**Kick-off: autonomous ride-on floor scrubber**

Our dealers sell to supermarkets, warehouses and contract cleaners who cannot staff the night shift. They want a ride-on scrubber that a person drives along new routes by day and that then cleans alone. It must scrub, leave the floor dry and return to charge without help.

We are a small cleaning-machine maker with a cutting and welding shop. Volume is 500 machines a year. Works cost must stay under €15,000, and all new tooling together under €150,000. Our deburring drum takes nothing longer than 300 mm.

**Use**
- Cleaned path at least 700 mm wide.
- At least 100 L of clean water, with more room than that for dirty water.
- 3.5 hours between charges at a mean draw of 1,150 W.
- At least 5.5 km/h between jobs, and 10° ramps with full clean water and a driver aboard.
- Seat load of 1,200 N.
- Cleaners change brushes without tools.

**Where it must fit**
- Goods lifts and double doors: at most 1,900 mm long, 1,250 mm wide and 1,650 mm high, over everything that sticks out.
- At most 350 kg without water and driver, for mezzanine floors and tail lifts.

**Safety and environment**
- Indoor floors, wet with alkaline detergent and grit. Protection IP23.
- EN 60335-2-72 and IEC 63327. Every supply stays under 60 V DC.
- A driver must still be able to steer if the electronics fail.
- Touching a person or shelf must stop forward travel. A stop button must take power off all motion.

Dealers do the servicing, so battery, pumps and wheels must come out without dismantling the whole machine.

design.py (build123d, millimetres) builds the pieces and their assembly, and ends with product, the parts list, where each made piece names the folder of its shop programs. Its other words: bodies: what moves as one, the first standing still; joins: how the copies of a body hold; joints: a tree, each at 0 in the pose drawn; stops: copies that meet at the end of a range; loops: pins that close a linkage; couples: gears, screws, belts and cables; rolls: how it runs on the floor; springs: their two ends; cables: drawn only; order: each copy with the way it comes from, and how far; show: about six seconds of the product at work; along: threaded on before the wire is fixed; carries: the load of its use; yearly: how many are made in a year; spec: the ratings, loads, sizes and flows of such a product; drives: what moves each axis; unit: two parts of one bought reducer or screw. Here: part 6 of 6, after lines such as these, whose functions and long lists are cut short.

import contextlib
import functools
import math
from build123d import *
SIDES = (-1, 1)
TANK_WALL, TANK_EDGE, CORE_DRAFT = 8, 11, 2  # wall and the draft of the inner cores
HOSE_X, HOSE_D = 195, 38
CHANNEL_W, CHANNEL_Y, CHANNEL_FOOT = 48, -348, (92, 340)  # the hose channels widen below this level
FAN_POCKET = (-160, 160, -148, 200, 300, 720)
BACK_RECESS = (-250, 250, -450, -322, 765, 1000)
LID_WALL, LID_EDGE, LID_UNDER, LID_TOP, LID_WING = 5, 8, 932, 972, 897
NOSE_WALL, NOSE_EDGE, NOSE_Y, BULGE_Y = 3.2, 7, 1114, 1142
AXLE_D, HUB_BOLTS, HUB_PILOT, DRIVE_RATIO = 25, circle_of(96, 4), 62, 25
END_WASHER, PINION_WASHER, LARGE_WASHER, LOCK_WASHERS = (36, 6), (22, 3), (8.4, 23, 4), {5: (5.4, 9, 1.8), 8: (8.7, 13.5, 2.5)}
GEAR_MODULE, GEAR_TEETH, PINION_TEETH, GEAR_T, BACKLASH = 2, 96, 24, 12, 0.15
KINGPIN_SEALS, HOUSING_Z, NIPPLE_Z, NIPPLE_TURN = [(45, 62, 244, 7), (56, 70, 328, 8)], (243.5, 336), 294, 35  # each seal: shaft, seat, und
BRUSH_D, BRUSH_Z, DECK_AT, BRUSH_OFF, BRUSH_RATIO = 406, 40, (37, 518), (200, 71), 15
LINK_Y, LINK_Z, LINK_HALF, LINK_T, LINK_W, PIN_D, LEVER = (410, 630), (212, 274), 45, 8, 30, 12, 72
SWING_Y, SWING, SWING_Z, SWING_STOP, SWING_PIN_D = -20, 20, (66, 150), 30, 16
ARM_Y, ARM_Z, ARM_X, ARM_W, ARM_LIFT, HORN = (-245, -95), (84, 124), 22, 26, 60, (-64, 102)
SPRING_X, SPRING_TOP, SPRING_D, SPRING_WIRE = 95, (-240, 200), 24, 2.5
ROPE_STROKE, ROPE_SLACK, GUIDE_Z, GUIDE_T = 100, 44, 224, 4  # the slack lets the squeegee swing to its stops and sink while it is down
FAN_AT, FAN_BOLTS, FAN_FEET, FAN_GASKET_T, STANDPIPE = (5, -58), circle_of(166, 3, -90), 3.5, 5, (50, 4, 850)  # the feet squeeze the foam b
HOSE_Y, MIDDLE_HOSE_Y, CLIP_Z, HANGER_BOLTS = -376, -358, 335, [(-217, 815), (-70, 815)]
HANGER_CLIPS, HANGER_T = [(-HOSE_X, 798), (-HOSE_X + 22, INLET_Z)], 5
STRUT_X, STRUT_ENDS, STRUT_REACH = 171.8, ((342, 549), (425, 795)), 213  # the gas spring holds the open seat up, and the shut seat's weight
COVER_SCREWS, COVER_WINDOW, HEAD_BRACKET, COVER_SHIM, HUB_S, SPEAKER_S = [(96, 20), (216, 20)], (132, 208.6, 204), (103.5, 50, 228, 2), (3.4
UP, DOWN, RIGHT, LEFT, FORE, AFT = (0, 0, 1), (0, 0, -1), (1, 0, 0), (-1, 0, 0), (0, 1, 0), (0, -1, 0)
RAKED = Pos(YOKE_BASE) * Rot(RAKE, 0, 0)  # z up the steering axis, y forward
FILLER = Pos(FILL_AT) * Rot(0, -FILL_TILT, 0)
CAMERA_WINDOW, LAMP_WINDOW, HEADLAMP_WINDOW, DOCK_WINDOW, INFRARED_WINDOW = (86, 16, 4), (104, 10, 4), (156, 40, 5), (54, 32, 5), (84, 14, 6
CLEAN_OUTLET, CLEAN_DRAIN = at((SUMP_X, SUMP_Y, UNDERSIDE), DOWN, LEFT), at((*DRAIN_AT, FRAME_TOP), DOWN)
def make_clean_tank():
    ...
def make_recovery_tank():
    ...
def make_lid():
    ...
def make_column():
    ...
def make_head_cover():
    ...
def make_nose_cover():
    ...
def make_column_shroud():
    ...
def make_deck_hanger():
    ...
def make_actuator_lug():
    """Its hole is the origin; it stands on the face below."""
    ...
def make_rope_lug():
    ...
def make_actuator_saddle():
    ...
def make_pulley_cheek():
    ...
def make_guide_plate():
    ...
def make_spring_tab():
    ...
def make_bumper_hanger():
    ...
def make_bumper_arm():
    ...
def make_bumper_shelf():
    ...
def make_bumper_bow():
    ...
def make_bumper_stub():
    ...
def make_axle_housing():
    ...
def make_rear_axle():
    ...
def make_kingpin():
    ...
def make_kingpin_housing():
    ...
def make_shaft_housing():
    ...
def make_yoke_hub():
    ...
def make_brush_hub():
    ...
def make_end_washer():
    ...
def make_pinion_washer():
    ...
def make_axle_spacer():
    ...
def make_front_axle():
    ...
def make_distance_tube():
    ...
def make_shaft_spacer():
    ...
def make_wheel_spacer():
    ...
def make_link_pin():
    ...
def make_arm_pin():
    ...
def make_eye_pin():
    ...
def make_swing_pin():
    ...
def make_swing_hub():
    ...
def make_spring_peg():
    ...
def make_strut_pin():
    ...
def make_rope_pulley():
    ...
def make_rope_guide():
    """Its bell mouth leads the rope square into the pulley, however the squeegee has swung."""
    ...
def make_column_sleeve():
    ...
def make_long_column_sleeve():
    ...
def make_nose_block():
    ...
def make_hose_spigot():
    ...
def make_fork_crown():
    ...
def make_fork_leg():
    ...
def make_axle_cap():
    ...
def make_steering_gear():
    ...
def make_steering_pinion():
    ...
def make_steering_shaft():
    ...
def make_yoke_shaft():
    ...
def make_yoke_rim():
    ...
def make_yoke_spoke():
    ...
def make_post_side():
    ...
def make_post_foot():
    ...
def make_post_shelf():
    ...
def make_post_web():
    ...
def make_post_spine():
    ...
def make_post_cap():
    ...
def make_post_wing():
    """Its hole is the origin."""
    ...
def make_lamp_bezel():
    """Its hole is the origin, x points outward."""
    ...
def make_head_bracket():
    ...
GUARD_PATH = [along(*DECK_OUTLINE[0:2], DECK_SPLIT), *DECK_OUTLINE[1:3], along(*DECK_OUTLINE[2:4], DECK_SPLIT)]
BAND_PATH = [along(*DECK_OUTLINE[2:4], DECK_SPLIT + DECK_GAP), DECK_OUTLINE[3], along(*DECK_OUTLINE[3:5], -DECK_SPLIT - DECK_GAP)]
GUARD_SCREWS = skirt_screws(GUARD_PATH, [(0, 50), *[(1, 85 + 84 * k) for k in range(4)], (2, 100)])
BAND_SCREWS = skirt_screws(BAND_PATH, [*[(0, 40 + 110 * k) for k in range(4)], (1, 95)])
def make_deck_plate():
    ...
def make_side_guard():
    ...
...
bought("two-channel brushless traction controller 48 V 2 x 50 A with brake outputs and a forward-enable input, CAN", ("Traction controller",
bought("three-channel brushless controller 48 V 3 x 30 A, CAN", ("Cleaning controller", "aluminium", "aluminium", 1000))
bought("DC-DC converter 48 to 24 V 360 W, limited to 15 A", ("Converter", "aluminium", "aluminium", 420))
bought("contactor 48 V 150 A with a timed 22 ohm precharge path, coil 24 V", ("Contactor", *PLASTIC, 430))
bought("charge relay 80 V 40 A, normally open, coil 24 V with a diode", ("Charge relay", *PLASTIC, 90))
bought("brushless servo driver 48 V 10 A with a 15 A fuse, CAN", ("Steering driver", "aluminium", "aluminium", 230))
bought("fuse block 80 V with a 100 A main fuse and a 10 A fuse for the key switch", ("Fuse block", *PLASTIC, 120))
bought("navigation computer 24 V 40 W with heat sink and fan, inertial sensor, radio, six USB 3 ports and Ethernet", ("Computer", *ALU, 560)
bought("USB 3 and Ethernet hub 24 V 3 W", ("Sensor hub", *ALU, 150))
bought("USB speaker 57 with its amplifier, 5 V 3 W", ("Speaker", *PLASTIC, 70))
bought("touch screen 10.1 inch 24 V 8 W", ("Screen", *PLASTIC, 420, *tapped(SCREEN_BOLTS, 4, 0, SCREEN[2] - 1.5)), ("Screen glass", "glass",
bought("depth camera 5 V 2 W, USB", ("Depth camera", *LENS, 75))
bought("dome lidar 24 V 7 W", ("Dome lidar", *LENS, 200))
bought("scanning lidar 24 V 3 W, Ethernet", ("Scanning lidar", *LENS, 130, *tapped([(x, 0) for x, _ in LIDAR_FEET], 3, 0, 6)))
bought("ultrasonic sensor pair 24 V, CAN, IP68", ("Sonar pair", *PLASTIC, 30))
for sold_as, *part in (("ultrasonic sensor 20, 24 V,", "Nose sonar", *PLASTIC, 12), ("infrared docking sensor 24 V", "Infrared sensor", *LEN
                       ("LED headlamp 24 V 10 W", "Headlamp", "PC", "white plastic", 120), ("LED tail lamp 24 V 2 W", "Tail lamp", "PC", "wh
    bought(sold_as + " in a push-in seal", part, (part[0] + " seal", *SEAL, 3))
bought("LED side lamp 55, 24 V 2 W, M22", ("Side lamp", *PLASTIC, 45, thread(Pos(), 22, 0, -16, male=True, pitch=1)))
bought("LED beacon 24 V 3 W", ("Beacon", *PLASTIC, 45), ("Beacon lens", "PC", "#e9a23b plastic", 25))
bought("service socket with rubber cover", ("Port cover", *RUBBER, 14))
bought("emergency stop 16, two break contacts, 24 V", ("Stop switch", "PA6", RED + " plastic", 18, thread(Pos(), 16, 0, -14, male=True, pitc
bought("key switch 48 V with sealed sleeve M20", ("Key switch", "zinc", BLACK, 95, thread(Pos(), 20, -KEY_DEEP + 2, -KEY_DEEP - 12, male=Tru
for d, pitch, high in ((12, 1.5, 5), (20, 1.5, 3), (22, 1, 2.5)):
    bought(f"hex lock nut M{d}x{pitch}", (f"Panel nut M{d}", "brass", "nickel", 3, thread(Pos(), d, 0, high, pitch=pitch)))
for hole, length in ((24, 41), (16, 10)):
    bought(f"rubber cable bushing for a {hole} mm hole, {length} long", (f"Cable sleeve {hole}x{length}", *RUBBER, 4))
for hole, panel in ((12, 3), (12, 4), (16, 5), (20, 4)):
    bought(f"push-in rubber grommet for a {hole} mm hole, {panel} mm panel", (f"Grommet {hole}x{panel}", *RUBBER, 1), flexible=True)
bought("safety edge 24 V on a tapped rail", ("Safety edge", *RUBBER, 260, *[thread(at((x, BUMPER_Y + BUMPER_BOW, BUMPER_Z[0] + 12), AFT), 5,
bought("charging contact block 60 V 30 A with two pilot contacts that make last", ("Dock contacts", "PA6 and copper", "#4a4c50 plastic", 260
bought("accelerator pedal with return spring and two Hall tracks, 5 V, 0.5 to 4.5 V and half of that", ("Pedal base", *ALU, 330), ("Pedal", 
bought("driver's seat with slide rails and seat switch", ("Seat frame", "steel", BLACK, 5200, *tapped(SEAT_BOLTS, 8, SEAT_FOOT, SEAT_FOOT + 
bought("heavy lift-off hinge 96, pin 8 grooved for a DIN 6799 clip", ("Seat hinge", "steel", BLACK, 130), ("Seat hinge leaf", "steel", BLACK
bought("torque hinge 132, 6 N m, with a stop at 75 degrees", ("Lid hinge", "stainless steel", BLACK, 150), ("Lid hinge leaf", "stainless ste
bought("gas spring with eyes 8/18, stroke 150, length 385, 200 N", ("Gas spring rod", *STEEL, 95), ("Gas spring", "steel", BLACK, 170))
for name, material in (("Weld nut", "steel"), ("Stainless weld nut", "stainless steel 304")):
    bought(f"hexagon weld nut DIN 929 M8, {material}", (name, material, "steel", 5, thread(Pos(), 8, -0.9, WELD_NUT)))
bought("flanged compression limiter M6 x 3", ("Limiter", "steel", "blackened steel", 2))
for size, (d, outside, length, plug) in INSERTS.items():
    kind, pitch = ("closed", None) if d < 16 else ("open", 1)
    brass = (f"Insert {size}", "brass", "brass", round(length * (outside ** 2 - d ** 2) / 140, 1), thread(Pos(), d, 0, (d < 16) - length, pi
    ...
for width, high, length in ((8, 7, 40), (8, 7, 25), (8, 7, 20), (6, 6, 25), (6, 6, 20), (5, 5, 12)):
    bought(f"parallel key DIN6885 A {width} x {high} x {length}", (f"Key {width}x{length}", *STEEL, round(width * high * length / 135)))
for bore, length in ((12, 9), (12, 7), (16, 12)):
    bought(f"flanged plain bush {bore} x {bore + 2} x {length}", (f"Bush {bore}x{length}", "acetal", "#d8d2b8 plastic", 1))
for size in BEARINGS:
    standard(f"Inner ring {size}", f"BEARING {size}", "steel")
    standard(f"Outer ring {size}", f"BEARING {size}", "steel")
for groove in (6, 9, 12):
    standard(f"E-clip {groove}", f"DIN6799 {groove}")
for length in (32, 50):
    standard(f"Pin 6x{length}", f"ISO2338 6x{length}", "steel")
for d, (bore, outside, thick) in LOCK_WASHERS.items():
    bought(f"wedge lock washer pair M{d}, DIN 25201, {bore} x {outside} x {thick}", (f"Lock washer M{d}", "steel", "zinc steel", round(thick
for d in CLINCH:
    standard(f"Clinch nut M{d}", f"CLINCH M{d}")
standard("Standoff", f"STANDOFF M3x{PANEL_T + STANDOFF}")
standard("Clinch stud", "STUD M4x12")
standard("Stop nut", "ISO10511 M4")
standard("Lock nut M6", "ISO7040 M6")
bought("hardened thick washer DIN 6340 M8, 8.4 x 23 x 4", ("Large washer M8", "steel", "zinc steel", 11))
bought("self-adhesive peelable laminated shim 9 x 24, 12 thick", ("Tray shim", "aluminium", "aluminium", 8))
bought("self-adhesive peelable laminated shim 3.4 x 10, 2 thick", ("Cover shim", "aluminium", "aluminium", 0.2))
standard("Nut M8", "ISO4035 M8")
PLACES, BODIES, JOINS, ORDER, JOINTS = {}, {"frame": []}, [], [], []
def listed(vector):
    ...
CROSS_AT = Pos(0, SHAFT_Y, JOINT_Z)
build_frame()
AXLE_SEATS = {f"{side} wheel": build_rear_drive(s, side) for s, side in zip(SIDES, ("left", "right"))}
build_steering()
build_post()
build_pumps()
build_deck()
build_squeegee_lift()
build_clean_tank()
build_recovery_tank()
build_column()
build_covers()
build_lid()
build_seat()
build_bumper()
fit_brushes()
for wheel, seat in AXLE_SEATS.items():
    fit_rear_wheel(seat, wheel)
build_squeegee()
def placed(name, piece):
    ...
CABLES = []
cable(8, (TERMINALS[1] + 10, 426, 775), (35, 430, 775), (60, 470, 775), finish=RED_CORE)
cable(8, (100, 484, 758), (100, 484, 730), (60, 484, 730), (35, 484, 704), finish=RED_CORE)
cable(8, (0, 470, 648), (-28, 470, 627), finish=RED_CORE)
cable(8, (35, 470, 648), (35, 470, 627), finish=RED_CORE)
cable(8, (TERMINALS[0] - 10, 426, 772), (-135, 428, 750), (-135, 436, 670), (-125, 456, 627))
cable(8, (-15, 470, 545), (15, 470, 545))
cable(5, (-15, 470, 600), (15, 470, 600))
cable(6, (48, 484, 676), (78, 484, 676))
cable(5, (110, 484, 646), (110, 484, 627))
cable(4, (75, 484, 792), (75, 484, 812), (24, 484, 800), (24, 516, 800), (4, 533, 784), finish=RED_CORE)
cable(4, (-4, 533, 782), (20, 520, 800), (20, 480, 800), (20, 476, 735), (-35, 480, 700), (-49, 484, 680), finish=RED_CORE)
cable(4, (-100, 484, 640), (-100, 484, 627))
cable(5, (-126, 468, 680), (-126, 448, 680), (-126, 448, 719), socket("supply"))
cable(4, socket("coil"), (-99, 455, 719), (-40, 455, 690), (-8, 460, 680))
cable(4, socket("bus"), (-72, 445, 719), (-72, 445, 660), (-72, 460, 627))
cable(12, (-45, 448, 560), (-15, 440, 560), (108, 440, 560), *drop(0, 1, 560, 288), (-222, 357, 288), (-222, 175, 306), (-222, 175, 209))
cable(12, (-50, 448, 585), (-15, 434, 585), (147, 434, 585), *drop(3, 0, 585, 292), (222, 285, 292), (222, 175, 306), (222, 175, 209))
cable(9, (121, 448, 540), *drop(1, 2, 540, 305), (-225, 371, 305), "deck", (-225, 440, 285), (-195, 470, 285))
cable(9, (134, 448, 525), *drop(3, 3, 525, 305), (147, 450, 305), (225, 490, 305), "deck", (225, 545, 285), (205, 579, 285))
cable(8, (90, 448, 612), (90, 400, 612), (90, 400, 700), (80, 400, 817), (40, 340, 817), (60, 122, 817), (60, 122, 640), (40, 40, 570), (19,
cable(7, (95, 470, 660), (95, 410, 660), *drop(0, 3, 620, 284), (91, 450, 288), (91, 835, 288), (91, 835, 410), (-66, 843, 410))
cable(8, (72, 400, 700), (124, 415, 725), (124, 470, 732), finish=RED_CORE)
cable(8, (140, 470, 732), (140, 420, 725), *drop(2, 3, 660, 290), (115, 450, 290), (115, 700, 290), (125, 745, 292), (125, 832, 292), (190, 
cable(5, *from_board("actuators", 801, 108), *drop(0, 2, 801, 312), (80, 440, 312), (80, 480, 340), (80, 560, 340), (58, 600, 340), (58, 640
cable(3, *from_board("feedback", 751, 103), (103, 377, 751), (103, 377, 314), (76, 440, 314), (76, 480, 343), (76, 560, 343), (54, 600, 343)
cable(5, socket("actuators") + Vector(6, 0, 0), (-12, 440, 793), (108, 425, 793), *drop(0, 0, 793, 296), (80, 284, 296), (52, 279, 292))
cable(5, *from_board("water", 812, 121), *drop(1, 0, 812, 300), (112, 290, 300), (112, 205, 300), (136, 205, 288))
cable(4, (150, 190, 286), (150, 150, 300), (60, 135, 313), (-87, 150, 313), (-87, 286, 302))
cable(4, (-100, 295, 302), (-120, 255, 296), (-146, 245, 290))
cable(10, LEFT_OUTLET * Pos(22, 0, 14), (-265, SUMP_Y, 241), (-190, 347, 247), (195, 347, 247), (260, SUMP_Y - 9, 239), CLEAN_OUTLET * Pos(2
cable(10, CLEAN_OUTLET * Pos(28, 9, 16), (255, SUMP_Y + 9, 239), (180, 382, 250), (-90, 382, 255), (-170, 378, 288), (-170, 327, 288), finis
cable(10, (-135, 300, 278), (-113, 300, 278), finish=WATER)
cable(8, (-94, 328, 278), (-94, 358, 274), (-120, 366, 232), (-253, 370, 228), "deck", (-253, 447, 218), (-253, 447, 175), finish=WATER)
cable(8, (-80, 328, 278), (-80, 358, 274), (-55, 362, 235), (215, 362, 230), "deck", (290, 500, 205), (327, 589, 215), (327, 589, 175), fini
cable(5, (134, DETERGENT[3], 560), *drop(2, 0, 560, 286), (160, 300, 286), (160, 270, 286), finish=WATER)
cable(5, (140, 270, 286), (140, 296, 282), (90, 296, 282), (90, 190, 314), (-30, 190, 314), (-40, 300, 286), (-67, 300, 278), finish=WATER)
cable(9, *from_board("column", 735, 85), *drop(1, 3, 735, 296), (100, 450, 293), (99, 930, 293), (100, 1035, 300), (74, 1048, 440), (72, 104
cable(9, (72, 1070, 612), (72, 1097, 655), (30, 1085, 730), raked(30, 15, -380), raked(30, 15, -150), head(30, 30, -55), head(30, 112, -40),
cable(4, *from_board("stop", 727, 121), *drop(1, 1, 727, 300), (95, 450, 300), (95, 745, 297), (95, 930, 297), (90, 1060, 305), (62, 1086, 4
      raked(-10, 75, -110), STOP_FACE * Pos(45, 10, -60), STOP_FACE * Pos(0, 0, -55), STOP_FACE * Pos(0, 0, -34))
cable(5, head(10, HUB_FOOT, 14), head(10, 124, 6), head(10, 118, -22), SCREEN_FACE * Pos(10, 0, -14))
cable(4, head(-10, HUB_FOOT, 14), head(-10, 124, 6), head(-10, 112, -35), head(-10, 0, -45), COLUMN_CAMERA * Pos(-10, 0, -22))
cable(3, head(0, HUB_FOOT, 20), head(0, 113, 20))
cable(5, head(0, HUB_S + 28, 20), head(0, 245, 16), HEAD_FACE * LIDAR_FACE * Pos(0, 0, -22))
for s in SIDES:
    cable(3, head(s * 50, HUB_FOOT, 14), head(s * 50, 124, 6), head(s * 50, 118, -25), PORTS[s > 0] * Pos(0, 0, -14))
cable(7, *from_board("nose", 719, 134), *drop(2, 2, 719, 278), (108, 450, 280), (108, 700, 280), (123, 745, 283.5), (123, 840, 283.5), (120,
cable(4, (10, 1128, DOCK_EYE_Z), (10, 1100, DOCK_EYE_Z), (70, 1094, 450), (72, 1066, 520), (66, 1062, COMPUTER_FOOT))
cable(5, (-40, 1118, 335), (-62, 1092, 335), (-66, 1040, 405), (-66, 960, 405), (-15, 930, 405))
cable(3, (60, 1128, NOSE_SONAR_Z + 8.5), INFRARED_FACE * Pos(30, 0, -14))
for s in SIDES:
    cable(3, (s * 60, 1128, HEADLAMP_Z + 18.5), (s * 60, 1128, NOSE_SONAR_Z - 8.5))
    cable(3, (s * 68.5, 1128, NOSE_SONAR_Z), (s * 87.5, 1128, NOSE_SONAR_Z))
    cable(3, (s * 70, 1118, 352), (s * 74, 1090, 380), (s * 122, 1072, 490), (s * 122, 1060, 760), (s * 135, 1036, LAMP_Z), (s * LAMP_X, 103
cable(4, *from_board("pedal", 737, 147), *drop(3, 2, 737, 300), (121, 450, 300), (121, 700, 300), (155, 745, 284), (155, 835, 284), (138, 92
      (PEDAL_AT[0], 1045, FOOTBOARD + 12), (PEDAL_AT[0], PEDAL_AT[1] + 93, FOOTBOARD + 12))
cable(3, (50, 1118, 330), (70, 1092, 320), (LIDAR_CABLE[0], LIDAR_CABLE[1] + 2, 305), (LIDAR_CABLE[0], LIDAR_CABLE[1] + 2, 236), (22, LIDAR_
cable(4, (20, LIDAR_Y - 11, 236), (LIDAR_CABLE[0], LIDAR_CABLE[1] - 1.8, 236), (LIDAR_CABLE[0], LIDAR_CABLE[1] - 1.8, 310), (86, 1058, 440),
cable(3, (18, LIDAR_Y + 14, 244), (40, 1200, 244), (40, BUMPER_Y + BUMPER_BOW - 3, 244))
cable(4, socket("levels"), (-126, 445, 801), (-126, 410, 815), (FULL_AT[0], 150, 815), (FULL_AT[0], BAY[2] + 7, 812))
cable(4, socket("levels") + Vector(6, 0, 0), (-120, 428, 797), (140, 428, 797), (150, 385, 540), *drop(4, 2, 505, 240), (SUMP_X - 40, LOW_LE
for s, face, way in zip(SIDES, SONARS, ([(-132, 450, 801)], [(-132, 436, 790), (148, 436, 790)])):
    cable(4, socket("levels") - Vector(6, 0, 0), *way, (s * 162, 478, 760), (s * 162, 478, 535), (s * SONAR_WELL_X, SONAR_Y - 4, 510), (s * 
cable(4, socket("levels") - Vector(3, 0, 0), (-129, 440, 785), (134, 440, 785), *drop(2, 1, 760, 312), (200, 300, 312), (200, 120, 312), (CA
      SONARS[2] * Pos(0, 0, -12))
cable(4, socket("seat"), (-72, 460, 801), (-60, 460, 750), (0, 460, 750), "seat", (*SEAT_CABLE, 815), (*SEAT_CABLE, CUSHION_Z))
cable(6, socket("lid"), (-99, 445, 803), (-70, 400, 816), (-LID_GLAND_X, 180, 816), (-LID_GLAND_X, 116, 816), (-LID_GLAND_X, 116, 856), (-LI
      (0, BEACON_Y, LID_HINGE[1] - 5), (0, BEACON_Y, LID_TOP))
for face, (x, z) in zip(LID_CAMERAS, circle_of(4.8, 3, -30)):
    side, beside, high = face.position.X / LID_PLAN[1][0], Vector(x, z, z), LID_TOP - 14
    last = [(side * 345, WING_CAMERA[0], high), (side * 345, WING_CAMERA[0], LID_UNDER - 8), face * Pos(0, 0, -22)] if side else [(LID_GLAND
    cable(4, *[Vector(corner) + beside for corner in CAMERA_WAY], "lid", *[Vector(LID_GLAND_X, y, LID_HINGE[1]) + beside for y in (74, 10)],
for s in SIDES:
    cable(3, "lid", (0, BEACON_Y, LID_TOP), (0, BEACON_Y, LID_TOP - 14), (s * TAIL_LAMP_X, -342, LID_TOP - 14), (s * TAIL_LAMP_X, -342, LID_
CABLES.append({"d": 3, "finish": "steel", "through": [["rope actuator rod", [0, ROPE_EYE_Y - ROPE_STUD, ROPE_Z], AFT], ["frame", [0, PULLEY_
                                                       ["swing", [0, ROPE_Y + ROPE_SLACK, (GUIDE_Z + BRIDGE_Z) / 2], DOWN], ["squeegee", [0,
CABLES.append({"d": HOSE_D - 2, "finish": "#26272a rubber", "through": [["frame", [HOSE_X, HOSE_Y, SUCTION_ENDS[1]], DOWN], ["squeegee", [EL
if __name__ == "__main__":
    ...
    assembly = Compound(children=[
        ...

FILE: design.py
        *placed("Deck hanger", make_deck_hanger()),  # Deck hanger
        *placed("Actuator lug", make_actuator_lug()),  # Actuator lug
        *placed("Rope lug", make_rope_lug()),  # Rope lug
        *placed("Pulley cheek", make_pulley_cheek()),  # Pulley cheek
        *placed("Guide plate", make_guide_plate()),  # Guide plate
        *placed("Rope guide", make_rope_guide()),  # Rope guide
        *placed("Cap screw M6x45", make_cap_screw(6, 45)),  # Cap screw M6x45
        *placed("Lock nut M6", make_lock_nut_m6()),  # Lock nut M6
        *placed("Spring tab", make_spring_tab()),  # Spring tab
        *placed("Bumper hanger", make_bumper_hanger()),  # Bumper hanger
        *placed("Cable sleeve 24x41", make_cable_sleeve(24, 41)),  # Cable sleeve 24x41
        *placed("Cable sleeve 16x10", make_cable_sleeve(16, 10)),  # Cable sleeve 16x10
        *placed("Grommet 20x4", make_grommet(20, 4)),  # Grommet 20x4
        *placed("Drive case", make_drive_case()),  # Drive case
        *placed("Drive stator", make_drive_stator()),  # Drive stator
        *placed("Drive brake", make_drive_brake()),  # Drive brake
        *placed("Drive encoder", make_drive_encoder()),  # Drive encoder
        *placed("Drive rotor", make_drive_rotor()),  # Drive rotor
        *placed("Drive output", make_drive_output()),  # Drive output
        *placed("Axle housing", make_axle_housing()),  # Axle housing
        *placed("Inner ring 6205", make_inner_ring("6205")),  # Inner ring 6205
        *placed("Outer ring 6205", make_outer_ring("6205")),  # Outer ring 6205
        *placed("Axle spacer", make_axle_spacer()),  # Axle spacer
        *placed("Rear axle", make_rear_axle()),  # Rear axle
        *placed("Axle seal", make_shaft_seal(32, 52, 7)),  # Axle seal
        *placed("Lower kingpin seal", make_shaft_seal(*KINGPIN_SEALS[0][:2], KINGPIN_SEALS[0][3])),  # Lower kingpin seal
        *placed("Upper kingpin seal", make_shaft_seal(*KINGPIN_SEALS[1][:2], KINGPIN_SEALS[1][3])),  # Upper kingpin seal
        *placed("Grease nipple", make_grease_nipple()),  # Grease nipple
        *placed("Distance tube", make_distance_tube()),  # Distance tube
        *placed("Shaft spacer", make_shaft_spacer()),  # Shaft spacer
        *placed("Shaft circlip", make_shaft_circlip()),  # Shaft circlip
        *placed("Circlip", make_circlip()),  # Circlip
        *placed("Key 8x40", make_key(8, 7, 40)),  # Key 8x40
        *placed("Key 8x25", make_key(8, 7, 25)),  # Key 8x25
        *placed("Cap screw M8x30", make_cap_screw(8, 30)),  # Cap screw M8x30
        *placed("End washer", make_end_washer()),  # End washer

        *placed("Lock washer M8", make_washer(*LOCK_WASHERS[8])),  # Lock washer M8
        *placed("Hex screw M8x25", make_hex_screw(8, 25)),  # Hex screw M8x25
        *placed("Kingpin housing", make_kingpin_housing()),  # Kingpin housing
        *placed("Kingpin bearing cup", make_taper_cup()),  # Kingpin bearing cup
        *placed("Kingpin bearing cone", make_taper_cone()),  # Kingpin bearing cone
        *placed("Cap screw M8x20", make_cap_screw(8, 20)),  # Cap screw M8x20
        *placed("Steering case", make_steering_case()),  # Steering case
        *placed("Steering stator", make_steering_stator()),  # Steering stator
        *placed("Steering rotor", make_steering_rotor()),  # Steering rotor
        *placed("Steering output", make_steering_output()),  # Steering output
        *placed("Cap screw M5x16", make_cap_screw(5, 16)),  # Cap screw M5x16
        *placed("Key 5x12", make_key(5, 5, 12)),  # Key 5x12
        *placed("Fork crown", make_fork_crown()),  # Fork crown
        *placed("Fork leg", make_fork_leg()),  # Fork leg
        *placed("Kingpin", make_kingpin()),  # Kingpin
        *placed("Steering gear", make_steering_gear()),  # Steering gear
        *placed("Cap screw M8x12", make_cap_screw(8, 12)),  # Cap screw M8x12
        *placed("Front wheel", make_front_wheel()),  # Front wheel
        *placed("Front tyre", make_front_tyre()),  # Front tyre
        *placed("Inner ring 6204", make_inner_ring("6204")),  # Inner ring 6204
        *placed("Outer ring 6204", make_outer_ring("6204")),  # Outer ring 6204
        *placed("Front axle", make_front_axle()),  # Front axle
        *placed("Wheel spacer", make_wheel_spacer()),  # Wheel spacer
        *placed("Axle cap", make_axle_cap()),  # Axle cap
        *placed("Button screw M4x10", make_button_screw(4, 10)),  # Button screw M4x10
        *placed("Button screw M10x30", make_button_screw(10, 30)),  # Button screw M10x30
        *placed("Kingpin nut", make_lock_nut()),  # Kingpin nut
        *placed("Key 8x20", make_key(8, 7, 20)),  # Key 8x20
        *placed("Large sprocket", make_sprocket(1)),  # Large sprocket
        *placed("Set screw M6x16", make_set_screw(6, 16)),  # Set screw M6x16
        *placed("Steering pinion", make_steering_pinion()),  # Steering pinion
        *placed("Pinion washer", make_pinion_washer()),  # Pinion washer
        *placed("Lock washer M5", make_washer(*LOCK_WASHERS[5])),  # Lock washer M5
        *placed("Post foot", make_post_foot()),  # Post foot
        *placed("Post side", make_post_side()),  # Post side
        *placed("Post shelf", make_post_shelf()),  # Post shelf
        *placed("Post web", make_post_web()),  # Post web
        *placed("Post cap", make_post_cap()),  # Post cap
        *placed("Post spine", make_post_spine()),  # Post spine
        *placed("Clinch nut M6", make_clinch_nut(6)),  # Clinch nut M6
        *placed("Post wing", make_post_wing()),  # Post wing
        *placed("Shaft housing", make_shaft_housing()),  # Shaft housing
        *placed("Inner ring 6004", make_inner_ring("6004")),  # Inner ring 6004
        *placed("Outer ring 6004", make_outer_ring("6004")),  # Outer ring 6004
        *placed("Steering shaft", make_steering_shaft()),  # Steering shaft
        *placed("Key 6x20", make_key(6, 6, 20)),  # Key 6x20
        *placed("Small sprocket", make_sprocket(0)),  # Small sprocket
        *placed("Set screw M6x8", make_set_screw(6, 8)),  # Set screw M6x8
        *placed("Joint fork", make_joint_fork()),  # Joint fork
        *placed("Joint cross", make_joint_cross()),  # Joint cross
        *placed("Yoke shaft", make_yoke_shaft()),  # Yoke shaft
        *placed("Pin 6x32", make_dowel(32)),  # Pin 6x32
        *placed("Cap screw M8x18", make_cap_screw(8, 18)),  # Cap screw M8x18
        *placed("Chain", make_chain()),  # Chain
        *placed("Steering encoder", make_encoder_case()),  # Steering encoder
        *placed("Encoder hub", make_encoder_hub()),  # Encoder hub
        *placed("Set screw M4x6", make_set_screw(4, 6)),  # Set screw M4x6
        *placed("Cap screw M4x8", make_cap_screw(4, 8)),  # Cap screw M4x8
        *placed("Torque tube", make_torque_tube()),  # Torque tube
        *placed("Lift lever", make_lift_lever()),  # Lift lever
        *placed("Deck link", make_deck_link()),  # Deck link
        *placed("Bush 12x9", make_bush(12, 9)),  # Bush 12x9
        *placed("Link pin", make_link_pin()),  # Link pin
        *placed("E-clip 9", make_e_clip(9, 18.5, 1.1)),  # E-clip 9
        *placed("Deck actuator", make_actuator_case(DECK_ACTUATOR - 26)),  # Deck actuator
        *placed("Deck actuator rod", make_actuator_rod(70, DECK_ACTUATOR)),  # Deck actuator rod
        *placed("Eye pin", make_eye_pin()),  # Eye pin
        *placed("Deck plate", make_deck_plate()),  # Deck plate
        *placed("Deck tower", make_deck_tower()),  # Deck tower
        *placed("Deck band", make_deck_band()),  # Deck band
        *placed("Weld nut", make_weld_nut()),  # Weld nut
        *placed("Band skirt", make_skirt(BAND_PATH, BAND_SCREWS)),  # Band skirt
        *placed("Button screw M4x8", make_button_screw(4, 8)),  # Button screw M4x8
        *placed("Brush case", make_brush_case()),  # Brush case
        *placed("Brush stator", make_brush_stator()),  # Brush stator
        *placed("Brush rotor", make_brush_rotor()),  # Brush rotor
        *placed("Brush output", make_brush_output()),  # Brush output
        *placed("Cap screw M8x16", make_cap_screw(8, 16)),  # Cap screw M8x16
        *placed("Key 6x25", make_key(6, 6, 25)),  # Key 6x25
        *placed("Brush hub", make_brush_hub()),  # Brush hub
        *placed("Nozzle", make_nozzle()),  # Nozzle
        *placed("Panel nut M12", make_nut(12, 17, 5)),  # Panel nut M12
        *placed("Roller", make_roller()),  # Roller
        *placed("Shoulder screw", make_shoulder_screw()),  # Shoulder screw
        *placed("Swing hub", make_swing_hub()),  # Swing hub
        *placed("Swing yoke", make_swing_yoke()),  # Swing yoke
        *placed("Swing cheek", make_swing_cheek()),  # Swing cheek
        *placed("Bush 16x12", make_bush(16, 12)),  # Bush 16x12
        *placed("Arm tie", make_arm_tie()),  # Arm tie
        *placed("Lower arm", make_lower_arm()),  # Lower arm
        *placed("Spring peg", make_spring_peg()),  # Spring peg
        *placed("Bush 12x7", make_bush(12, 7)),  # Bush 12x7
        *placed("Arm pin", make_arm_pin()),  # Arm pin
        *placed("Upper arm", make_upper_arm()),  # Upper arm
        *placed("Carrier plate", make_carrier_plate()),  # Carrier plate
        *placed("Carrier lug", make_carrier_lug()),  # Carrier lug
        *placed("Carrier cheek", make_carrier_cheek()),  # Carrier cheek
        *placed("Carrier bridge", make_carrier_bridge()),  # Carrier bridge
        *placed("Rope stop", make_rope_stop()),  # Rope stop
        *placed("Star nut", make_star_nut()),  # Star nut
        *placed("Hex screw M8x80", make_hex_screw(8, 80)),  # Hex screw M8x80
        *placed("Swing pin", make_swing_pin()),  # Swing pin
        *placed("E-clip 12", make_e_clip(12, 23, 1.3)),  # E-clip 12
        *placed("Squeegee spring", make_tension_spring()),  # Squeegee spring
        *placed("Rope pulley", make_rope_pulley()),  # Rope pulley
        *placed("Rope actuator", make_actuator_case(ROPE_ACTUATOR - ROPE_STROKE - 14)),  # Rope actuator
        *placed("Rope actuator rod", make_rope_actuator_rod(ROPE_STROKE + 42)),  # Rope actuator rod
        *placed("Rope stud", make_rope_stud()),  # Rope stud
        *placed("Actuator saddle", make_actuator_saddle()),  # Actuator saddle
        *placed("Cap screw M4x6", make_cap_screw(4, 6)),  # Cap screw M4x6
        *placed("Water pump", make_water_pump()),  # Water pump
        *placed("Solenoid valve", make_solenoid_valve()),  # Solenoid valve
        *placed("Dosing pump", make_dosing_pump()),  # Dosing pump
        *placed("Clean tank", make_clean_tank()),  # Clean tank
        *placed("Insert M8", make_insert("M8")),  # Insert M8
        *placed("Insert plug M8", make_insert_plug("M8")),  # Insert plug M8
        *placed("Insert M6", make_insert("M6")),  # Insert M6
        *placed("Insert M6 hot", make_insert("M6 hot")),  # Insert M6 hot
        *placed("Insert M6 slim", make_insert("M6 slim")),  # Insert M6 slim
        *placed("Insert plug M6 slim", make_insert_plug("M6 slim")),  # Insert plug M6 slim
        *placed("Insert plug M6", make_insert_plug("M6")),  # Insert plug M6
        *placed("Insert M4", make_insert("M4")),  # Insert M4
        *placed("Insert plug M4", make_insert_plug("M4")),  # Insert plug M4
        *placed("Filler neck", make_filler_neck()),  # Filler neck
        *placed("Filler cap", make_filler_cap()),  # Filler cap
        *placed("Strainer valve", make_strainer_valve()),  # Strainer valve
        *placed("Hose spigot", make_hose_spigot()),  # Hose spigot
        *placed("Level switch", make_level_switch()),  # Level switch
        *placed("Level switch seal", make_push_seal(20, 12, TANK_WALL)),  # Level switch seal
        *placed("Tank boss", make_tank_boss()),  # Tank boss
        *placed("Outlet elbow", make_outlet_elbow()),  # Outlet elbow
        *placed("Low level switch", make_low_level_switch()),  # Low level switch
        *placed("Frost plug", make_frost_plug()),  # Frost plug
        *placed("Sonar pair", make_sonar_pair()),  # Sonar pair
        *placed("Side sonar tube", make_side_sonar_tube()),  # Side sonar tube
        *placed("Tail sonar tube", make_tail_sonar_tube()),  # Tail sonar tube
        *placed("Hose clip", make_hose_clip(HOSE_D, CHANNEL_Y - 5 - HOSE_Y - HOSE_D / 2)),  # Hose clip
        *placed("Countersunk screw M4x10", make_countersunk_screw(4, 10)),  # Countersunk screw M4x10
        *placed("Large washer M8", make_washer(*LARGE_WASHER)),  # Large washer M8
        *placed("Cap screw M8x75", make_cap_screw(8, 75)),  # Cap screw M8x75
        *placed("Tray shim", make_tray_shim()),  # Tray shim
        *placed("Button screw M8x30", make_button_screw(8, 30)),  # Button screw M8x30
        *placed("Floor mat", make_floor_mat()),  # Floor mat
        *placed("Button screw M6x12", make_button_screw(6, 12)),  # Button screw M6x12
        *placed("Pedal base", make_pedal_base()),  # Pedal base
        *placed("Pedal", make_pedal_treadle()),  # Pedal
        *placed("Button screw M6x16", make_button_screw(6, 16)),  # Button screw M6x16
        *placed("Battery tray", make_battery_tray()),  # Battery tray
        *placed("Strut pin", make_strut_pin()),  # Strut pin
        *placed("Clinch stud", make_clinch_stud()),  # Clinch stud
        *placed("Button screw M8x16", make_button_screw(8, 16)),  # Button screw M8x16
        *placed("Recovery tank", make_recovery_tank()),  # Recovery tank
        *placed("Standpipe", make_standpipe()),  # Standpipe
        *placed("Key tube", make_key_tube()),  # Key tube
        *placed("Pocket stay", make_stay("Pocket stay")),  # Pocket stay
        *placed("Bay stay", make_stay("Bay stay")),  # Bay stay
        *placed("Front stay", make_stay("Front stay")),  # Front stay
        *placed("Hatch post", make_stay("Hatch post")),  # Hatch post
        *placed("Float cage", make_float_cage()),  # Float cage
        *placed("Float ball", make_float_ball()),  # Float ball
        *placed("Float cuff", make_float_cuff()),  # Float cuff
        *placed("Fan case", make_fan_case()),  # Fan case
        *placed("Fan stator", make_fan_stator()),  # Fan stator
        *placed("Fan rotor", make_fan_rotor()),  # Fan rotor
        *placed("Fan gasket", make_fan_gasket()),  # Fan gasket
        *placed("Exhaust hose", make_exhaust_hose()),  # Exhaust hose
        *placed("Hose clamp", make_hose_clamp(42)),  # Hose clamp
        *placed("Elbow clamp", make_hose_clamp(ELBOW_D)),  # Elbow clamp
        *placed("Cap screw M6x20", make_cap_screw(6, 20)),  # Cap screw M6x20
        *placed("Hose hanger", make_hose_hanger()),  # Hose hanger
        *placed("High cuff clip", make_hose_clip(CUFF_D, BACK_RECESS[3] - HANGER_T - HOSE_Y - CUFF_D / 2)),  # High cuff clip
        *placed("Countersunk screw M4x8", make_countersunk_screw(4, 8)),  # Countersunk screw M4x8
        *placed("Low cuff clip", make_hose_clip(CUFF_D, BACK_RECESS[3] - HANGER_T - MIDDLE_HOSE_Y - CUFF_D / 2)),  # Low cuff clip
        *placed("Electrical panel", make_electrical_panel()),  # Electrical panel
        *placed("Clinch nut M4", make_clinch_nut(4)),  # Clinch nut M4
        *placed("Standoff", make_standoff()),  # Standoff
        *placed("Grommet 12x3", make_grommet(12, 3)),  # Grommet 12x3
        *placed("Traction controller", make_panel_unit("Traction controller")),  # Traction controller
        *placed("Cleaning controller", make_panel_unit("Cleaning controller")),  # Cleaning controller
        *placed("Converter", make_panel_unit("Converter")),  # Converter
        *placed("Charge relay", make_panel_unit("Charge relay")),  # Charge relay
        *placed("Sensor hub", make_sensor_hub()),  # Sensor hub
        *placed("Contactor", make_panel_unit("Contactor")),  # Contactor
        *placed("Steering driver", make_panel_unit("Steering driver")),  # Steering driver
        *placed("Fuse block", make_panel_unit("Fuse block")),  # Fuse block
        *placed("Control board", make_control_board()),  # Control board
        *placed("Button screw M3x6", make_button_screw(3, 6)),  # Button screw M3x6
        *placed("Key switch", make_key_switch()),  # Key switch
        *placed("Panel nut M20", make_nut(20, 24, 3)),  # Panel nut M20
        *placed("Battery", make_battery()),  # Battery
        *placed("Cap screw M8x25", make_cap_screw(8, 25)),  # Cap screw M8x25
        *placed("Detergent tank", make_detergent_tank()),  # Detergent tank
        *placed("Stop nut", make_stop_nut()),  # Stop nut
        *placed("Clean drain hose", make_clean_drain_hose()),  # Clean drain hose
        *placed("Dirty drain hose", make_dirty_drain_hose()),  # Dirty drain hose
        *placed("Suction hose", make_suction_hose()),  # Suction hose
        *placed("Debris basket", make_debris_basket()),  # Debris basket
        *placed("Column shroud", make_column_shroud()),  # Column shroud
        *placed("Lamp bezel", make_lamp_bezel()),  # Lamp bezel
        *placed("Side lamp", make_side_lamp()),  # Side lamp
        *placed("Panel nut M22", make_nut(22, 26, 2.5)),  # Panel nut M22
        *placed("Column", make_column()),  # Column
        *placed("Insert M3", make_insert("M3")),  # Insert M3
        *placed("Stop switch", make_stop_body()),  # Stop switch
        *placed("Stop button", make_stop_button()),  # Stop button
        *placed("Insert M16", make_insert("M16")),  # Insert M16
        *placed("Insert plug M16", make_insert_plug("M16")),  # Insert plug M16
        *placed("Screen", make_screen_case()),  # Screen
        *placed("Screen glass", make_screen_glass()),  # Screen glass
        *placed("Depth camera", make_depth_camera()),  # Depth camera
        *placed("Button screw M3x8", make_button_screw(3, 8)),  # Button screw M3x8
        *placed("Port cover", make_port_cover()),  # Port cover
        *placed("Head bracket", make_head_bracket()),  # Head bracket
        *placed("Cover shim", make_washer(*COVER_SHIM)),  # Cover shim
        *placed("Clinch nut M3", make_clinch_nut(3)),  # Clinch nut M3
        *placed("Computer", make_computer()),  # Computer
        *placed("Speaker", make_speaker()),  # Speaker
        *placed("Head cover", make_head_cover()),  # Head cover
        *placed("Dome lidar", make_dome_lidar()),  # Dome lidar
        *placed("Column sleeve", make_column_sleeve()),  # Column sleeve
        *placed("Cap screw M6x12", make_cap_screw(6, 12)),  # Cap screw M6x12
        *placed("Long column sleeve", make_long_column_sleeve()),  # Long column sleeve
        *placed("Cap screw M5x20", make_cap_screw(5, 20)),  # Cap screw M5x20
        *placed("Yoke hub", make_yoke_hub()),  # Yoke hub
        *placed("Yoke spoke", make_yoke_spoke()),  # Yoke spoke
        *placed("Yoke rim", make_yoke_rim()),  # Yoke rim
        *placed("Rim plug", make_rim_plug()),  # Rim plug
        *placed("Switch pod", make_switch_pod()),  # Switch pod
        *placed("Pin 6x50", make_dowel(50)),  # Pin 6x50
        *placed("Nose cover", make_nose_cover()),  # Nose cover
        *placed("Nose block", make_nose_block()),  # Nose block
        *placed("Nose sonar", make_nose_sonar()),  # Nose sonar
        *placed("Nose sonar seal", make_push_seal(20, 17, NOSE_WALL)),  # Nose sonar seal
        *placed("Headlamp", make_inlay(*HEADLAMP_WINDOW, 24)),  # Headlamp
        *placed("Headlamp seal", make_inlay_seal(*HEADLAMP_WINDOW, NOSE_WALL)),  # Headlamp seal
        *placed("Docking camera", make_inlay(*DOCK_WINDOW, 20)),  # Docking camera
        *placed("Docking camera seal", make_inlay_seal(*DOCK_WINDOW, NOSE_WALL)),  # Docking camera seal
        *placed("Infrared sensor", make_inlay(*INFRARED_WINDOW, 14)),  # Infrared sensor
        *placed("Infrared sensor seal", make_inlay_seal(*INFRARED_WINDOW, NOSE_WALL)),  # Infrared sensor seal
        *placed("Limiter", make_limiter()),  # Limiter
        *placed("Button screw M6x20", make_button_screw(6, 20)),  # Button screw M6x20
        *placed("Lid seal", make_lid_seal()),  # Lid seal
        *placed("Lid hinge", make_lid_hinge_base()),  # Lid hinge
        *placed("Lid hinge leaf", make_lid_hinge_leaf()),  # Lid hinge leaf
        *placed("Lid", make_lid()),  # Lid
        *placed("Tail lamp", make_inlay(*LAMP_WINDOW, 10, 1)),  # Tail lamp
        *placed("Tail lamp seal", make_inlay_seal(*LAMP_WINDOW, LID_WALL)),  # Tail lamp seal
        *placed("Grommet 16x5", make_grommet(16, 5)),  # Grommet 16x5
        *placed("Beacon", make_beacon_base()),  # Beacon
        *placed("Beacon lens", make_beacon_lens()),  # Beacon lens
        *placed("Gas spring rod", make_strut_rod()),  # Gas spring rod
        *placed("Gas spring", make_strut_tube()),  # Gas spring
        *placed("E-clip 6", make_e_clip(6, 12, 0.7)),  # E-clip 6
        *placed("Seat plate", make_seat_plate()),  # Seat plate
        *placed("Strut lug", make_strut_lug()),  # Strut lug
        *placed("Grommet 12x4", make_grommet(12, 4)),  # Grommet 12x4
        *placed("Seat hinge", make_seat_hinge_base()),  # Seat hinge
        *placed("Seat hinge leaf", make_seat_hinge_leaf()),  # Seat hinge leaf
        *placed("Seat frame", make_seat_frame()),  # Seat frame
        *placed("Seat cushion", make_seat_cushion()),  # Seat cushion
        *placed("Seat back", make_seat_back()),  # Seat back
        *placed("Button screw M8x12", make_button_screw(8, 12)),  # Button screw M8x12
        *placed("Dock contacts", make_dock_contacts()),  # Dock contacts
        *placed("Cap screw M6x16", make_cap_screw(6, 16)),  # Cap screw M6x16
        *placed("Bumper shelf", make_bumper_shelf()),  # Bumper shelf
        *placed("Bumper bow", make_bumper_bow()),  # Bumper bow
        *placed("Bumper arm", make_bumper_arm()),  # Bumper arm
        *placed("Bumper stub", make_bumper_stub()),  # Bumper stub
        *placed("Safety edge", make_safety_edge()),  # Safety edge
        *placed("Button screw M5x10", make_button_screw(5, 10)),  # Button screw M5x10
        *placed("Scanning lidar", make_scanning_lidar()),  # Scanning lidar
        *placed("Brush disc", make_brush_disc()),  # Brush disc
        *placed("Brush socket", make_brush_socket()),  # Brush socket
        *placed("Brush gimbal", make_brush_gimbal()),  # Brush gimbal
        *placed("Brush bristles", make_brush_bristles()),  # Brush bristles
        *placed("Brush clip", make_brush_clip()),  # Brush clip
        *placed("Side guard", make_side_guard()),  # Side guard
        *placed("Guard lug", make_guard_lug()),  # Guard lug
        *placed("Side skirt", make_skirt(GUARD_PATH, GUARD_SCREWS)),  # Side skirt
        *placed("Star knob 16", make_star_screw(16)),  # Star knob 16
        *placed("Rear wheel", make_rear_wheel()),  # Rear wheel
        *placed("Rear tyre", make_rear_tyre()),  # Rear tyre
        *placed("Hub cap", make_hub_cap()),  # Hub cap
        *placed("Squeegee beam", make_squeegee_beam()),  # Squeegee beam
        *placed("Squeegee outlet", make_squeegee_outlet()),  # Squeegee outlet
        *placed("Rear rib", make_rear_rib()),  # Rear rib
        *placed("Front rib", make_front_rib()),  # Front rib
        *placed("Stainless weld nut", make_weld_nut()),  # Stainless weld nut
        *placed("Rear blade", make_rear_blade()),  # Rear blade
        *placed("Rear band", make_rear_band()),  # Rear band
        *placed("Band screw M4x10", make_button_screw(4, 10)),  # Band screw M4x10
        *placed("Front blade", make_front_blade()),  # Front blade
        *placed("Front band", make_front_band()),  # Front band
        *placed("Squeegee elbow", make_squeegee_elbow()),  # Squeegee elbow
        *placed("Castor bracket", make_castor_bracket()),  # Castor bracket
        *placed("Castor stem", make_castor_stem()),  # Castor stem
        *placed("Castor fork", make_castor_fork()),  # Castor fork
        *placed("Castor wheel", make_castor_wheel()),  # Castor wheel
        *placed("Nut M8", make_nut(8, 13, 4)),  # Nut M8
        *placed("Star knob 20", make_star_screw(20)),  # Star knob 20
    ])

LIFT_TURN = round(math.degrees(math.asin(ARM_LIFT / ARM_LONG)), 1)
LINK_ENDS = [("lower link", "deck", (0, LINK_Y[0], LINK_Z[0])), ("deck actuator rod", "upper link", (0, LINK_Y[1], LINK_Z[1] + LEVER)), ("upper arms", "squeegee", (0, ARM_Y[0], ARM_Z[1])), ("gas spring", "seat", (STRUT_X, *STRUT_ENDS[1]))]
HANDS = [(1, "left"), (2, "right")]
product = {
    "name": "Autonomous ride-on floor scrubber",
    "yearly": 500,

    "pieces": PIECES,
    "bodies": BODIES,
    "joins": JOINS,  # on polyethylene "weld" is a spin weld; on hoses, seals and caps "press" is a stretched push fit, and on nuts and studs a clinch
    "joints": JOINTS,
    "loops": [*[{"between": [a, b], "at": listed(point), "axis": RIGHT} for a, b, point in LINK_ENDS], {"between": ["joint cross", "yoke"], "at": listed(CROSS_AT.position + 12 * Plane(RAKED).y_dir), "axis": listed(Plane(RAKED).y_dir)}],
    "couples": [*[{"follows": f"{side} rotor", "drive": f"{side} wheel", "ratio": DRIVE_RATIO, "between": [f"Drive rotor-{k}", f"Drive output-{k}"], "unit": True} for k, side in HANDS],
                *[{"follows": f"{side} brush rotor", "drive": f"{side} brush", "ratio": -BRUSH_RATIO, "between": [f"Brush rotor-{k}", f"Brush output-{k}"], "unit": True} for k, side in HANDS],
                {"follows": "pinion", "drive": "steering", "ratio": -GEAR_TEETH / PINION_TEETH, "between": ["Steering pinion-1", "Steering gear-1"]},
                {"follows": "steering rotor", "drive": "pinion", "ratio": 20, "between": ["Steering rotor-1", "Steering output-1"], "unit": True},
                {"follows": "steering shaft", "drive": "steering", "between": ["Small sprocket-1", "Large sprocket-1"], "belt": "Chain-1"},
                {"follows": "squeegee carrier", "drive": "squeegee lift", "ratio": round(-LIFT_TURN / ROPE_STROKE, 4), "cable": True}],  # the rod first takes up the slack, then lifts and centres the squeegee
    "stops": [{"joint": "squeegee swing", "at": s * SWING, "between": ["Swing yoke-1", "Swing hanger-1"]} for s in SIDES],
    "springs": [{"copy": f"Squeegee spring-{k}", "from": ["lower arms", [s * SPRING_X, *HORN]], "to": ["frame", [s * SPRING_X, *SPRING_TOP]]} for k, s in ((1, -1), (2, 1))],
    "drives": [*[{"joint": f"{side} wheel", "by": [f"Drive stator-{k}", f"Drive rotor-{k}"], "rated": 45, "peak": 125, "speed": 690, "brake": True} for k, side in HANDS],
               *[{"joint": f"{side} brush", "by": [f"Brush stator-{k}", f"Brush rotor-{k}"], "rated": 20, "peak": 45, "speed": 1200} for k, side in HANDS],
               {"joint": "steering", "by": ["Steering stator-1", "Steering rotor-1"], "rated": 32, "peak": 80, "speed": 220},
               {"joint": "deck lift", "by": ["Deck actuator-1", "Deck actuator rod-1"], "rated": 3000, "peak": 4000, "speed": 6, "brake": True},
               {"joint": "squeegee lift", "by": ["Rope actuator-1", "Rope actuator rod-1"], "rated": 1500, "peak": 2000, "speed": 12, "brake": True},
               {"joint": "fan", "by": ["Fan stator-1", "Fan rotor-1"], "rated": 0.3, "peak": 0.6, "speed": 102000}],
    "rolls": {"along": FORE, "wheels": [["left wheel", "Rear tyre-1"], ["right wheel", "Rear tyre-2"], ["front wheel", "Front tyre-1"]]},
    # Rails: 51.8 V, 100 A from the battery through the fuse and the contactor to the traction controller (2 x 50 A), the cleaning controller (3 x 30 A)
    # and the steering driver (10 A); 24 V, 15 A from the converter, which the key switch feeds through a 10 A fuse; 5 V, 0.5 A on the control board; USB 5 V from computer and hub.
    # The coil's supply first closes the contactor's precharge path, which fills the controllers' capacitors, and 0.5 s later its main contact; both open together.
    # Each branch leaves the board through a fuse of its own: column 5 A, nose 2 A, lid 1 A, levels 1 A, stop loop 1 A, water 3 A, actuators 7.5 A, and 5 V to the sensors 0.125 A.
    # No rail passes 58.8 V, and none touches the frame, so no metal needs an earth
    # Traction controller: each drive's phases, brake and encoder in one 12 mm cable. Cleaning controller: both brush motors with their Hall sensors (9 mm), the fan (8 mm).
    # Steering driver: the steering motor (7 mm). It hears the steering encoder on the CAN bus.
    # The dock contacts (8 mm) reach the battery's charge port through the charge relay, whose coil the dock feeds by the pilot contacts: off the dock they are dead.
    # Control board: two bridges for the deck and rope actuators (5 mm each), and 5 V and an input for the deck's potentiometer (3 mm); switched outputs for pump, solenoid valve and
    # dosing pump (5 mm, looped through) and for the lamps; inputs for the low and full level switches and the seat switch (4 mm each); CAN to the three controllers (4 mm) and the sonar pairs (4 mm each).
    # Pedal (4 mm): 5 V and two tracks, both pulled down, so that a broken wire reads 0 V, under the idle band, and stops the drive.
    # Column cable (9 mm): 24 V and CAN to the computer. From the computer: one USB 3 lead to each lid camera and to the docking camera (4 mm), Ethernet to the scanning lidar (4 mm),
    # and 24 V, USB 3 and Ethernet (9 mm) to the hub in the head, which feeds screen, dome lidar, column camera, speaker and ports. Lid cable (6 mm): beacon and tail lamps.
    # Nose cable (7 mm): headlamp, and on from there the side lamps, nose sonars, infrared sensor, the scanning lidar's supply, the safety edge, and 24 V and CAN to the steering encoder (5 mm).
    # The stop button's two contacts (4 mm) feed the contactor's coil (4 mm) and the board's relay for actuators, pumps and valve: it takes the power off all drives, and the brakes close.
    # The safety edge lies in series with the traction controller's forward-enable input: pressed, it brakes the machine and bars forward travel, and it can still back away.
    "cables": CABLES,
    "order": ORDER,
    "show": [{"move": {"squeegee lift": ROPE_STROKE, "lid": 60}, "seconds": 0.8},
             {"move": {"squeegee lift": 0, "lid": 0, "deck lift": 13, "pedal": 12}, "seconds": 0.9},
             {"move": {"roll": 500, "left brush": -720, "right brush": 720, "fan": 3600}, "seconds": 1.8, "steady": True},
             {"move": {"roll": 700, "left brush": -1080, "right brush": 1080, "steering": 50, "squeegee swing": -12}, "seconds": 1},
             {"move": {"roll": 900, "left brush": -1440, "right brush": 1440, "steering": -50, "squeegee swing": 12}, "seconds": 1.2},
             {"move": {"steering": 0, "squeegee swing": 0, "deck lift": 0, "pedal": 0, "squeegee lift": ROPE_STROKE}, "seconds": 0.8}],
    "carries": [{"on": ["Seat cushion-1"], "newtons": 1200}],
    "spec": {"size": [1120, 1715, 1475], "grams": 318000, "volts": 51.8, "watts": 1150, "ip": 23, "run_hours": 3.5,
             "flows": [{"of": "air", "bar": 0.17, "in": [HOSE_X, HOSE_Y, SUCTION_ENDS[1] + 5], "out": [*FAN_AT, FAN_POCKET[5] + 10], "open": {"float": 0}, "shut": {"float": round(FLOAT_RISE, 1)}, "bore": 25},
                       {"of": "water", "bar": 0.02, "in": listed(FILLER.position), "out": listed((CLEAN_OUTLET * Pos(24, 9, 16)).position), "bore": 6}]},
}
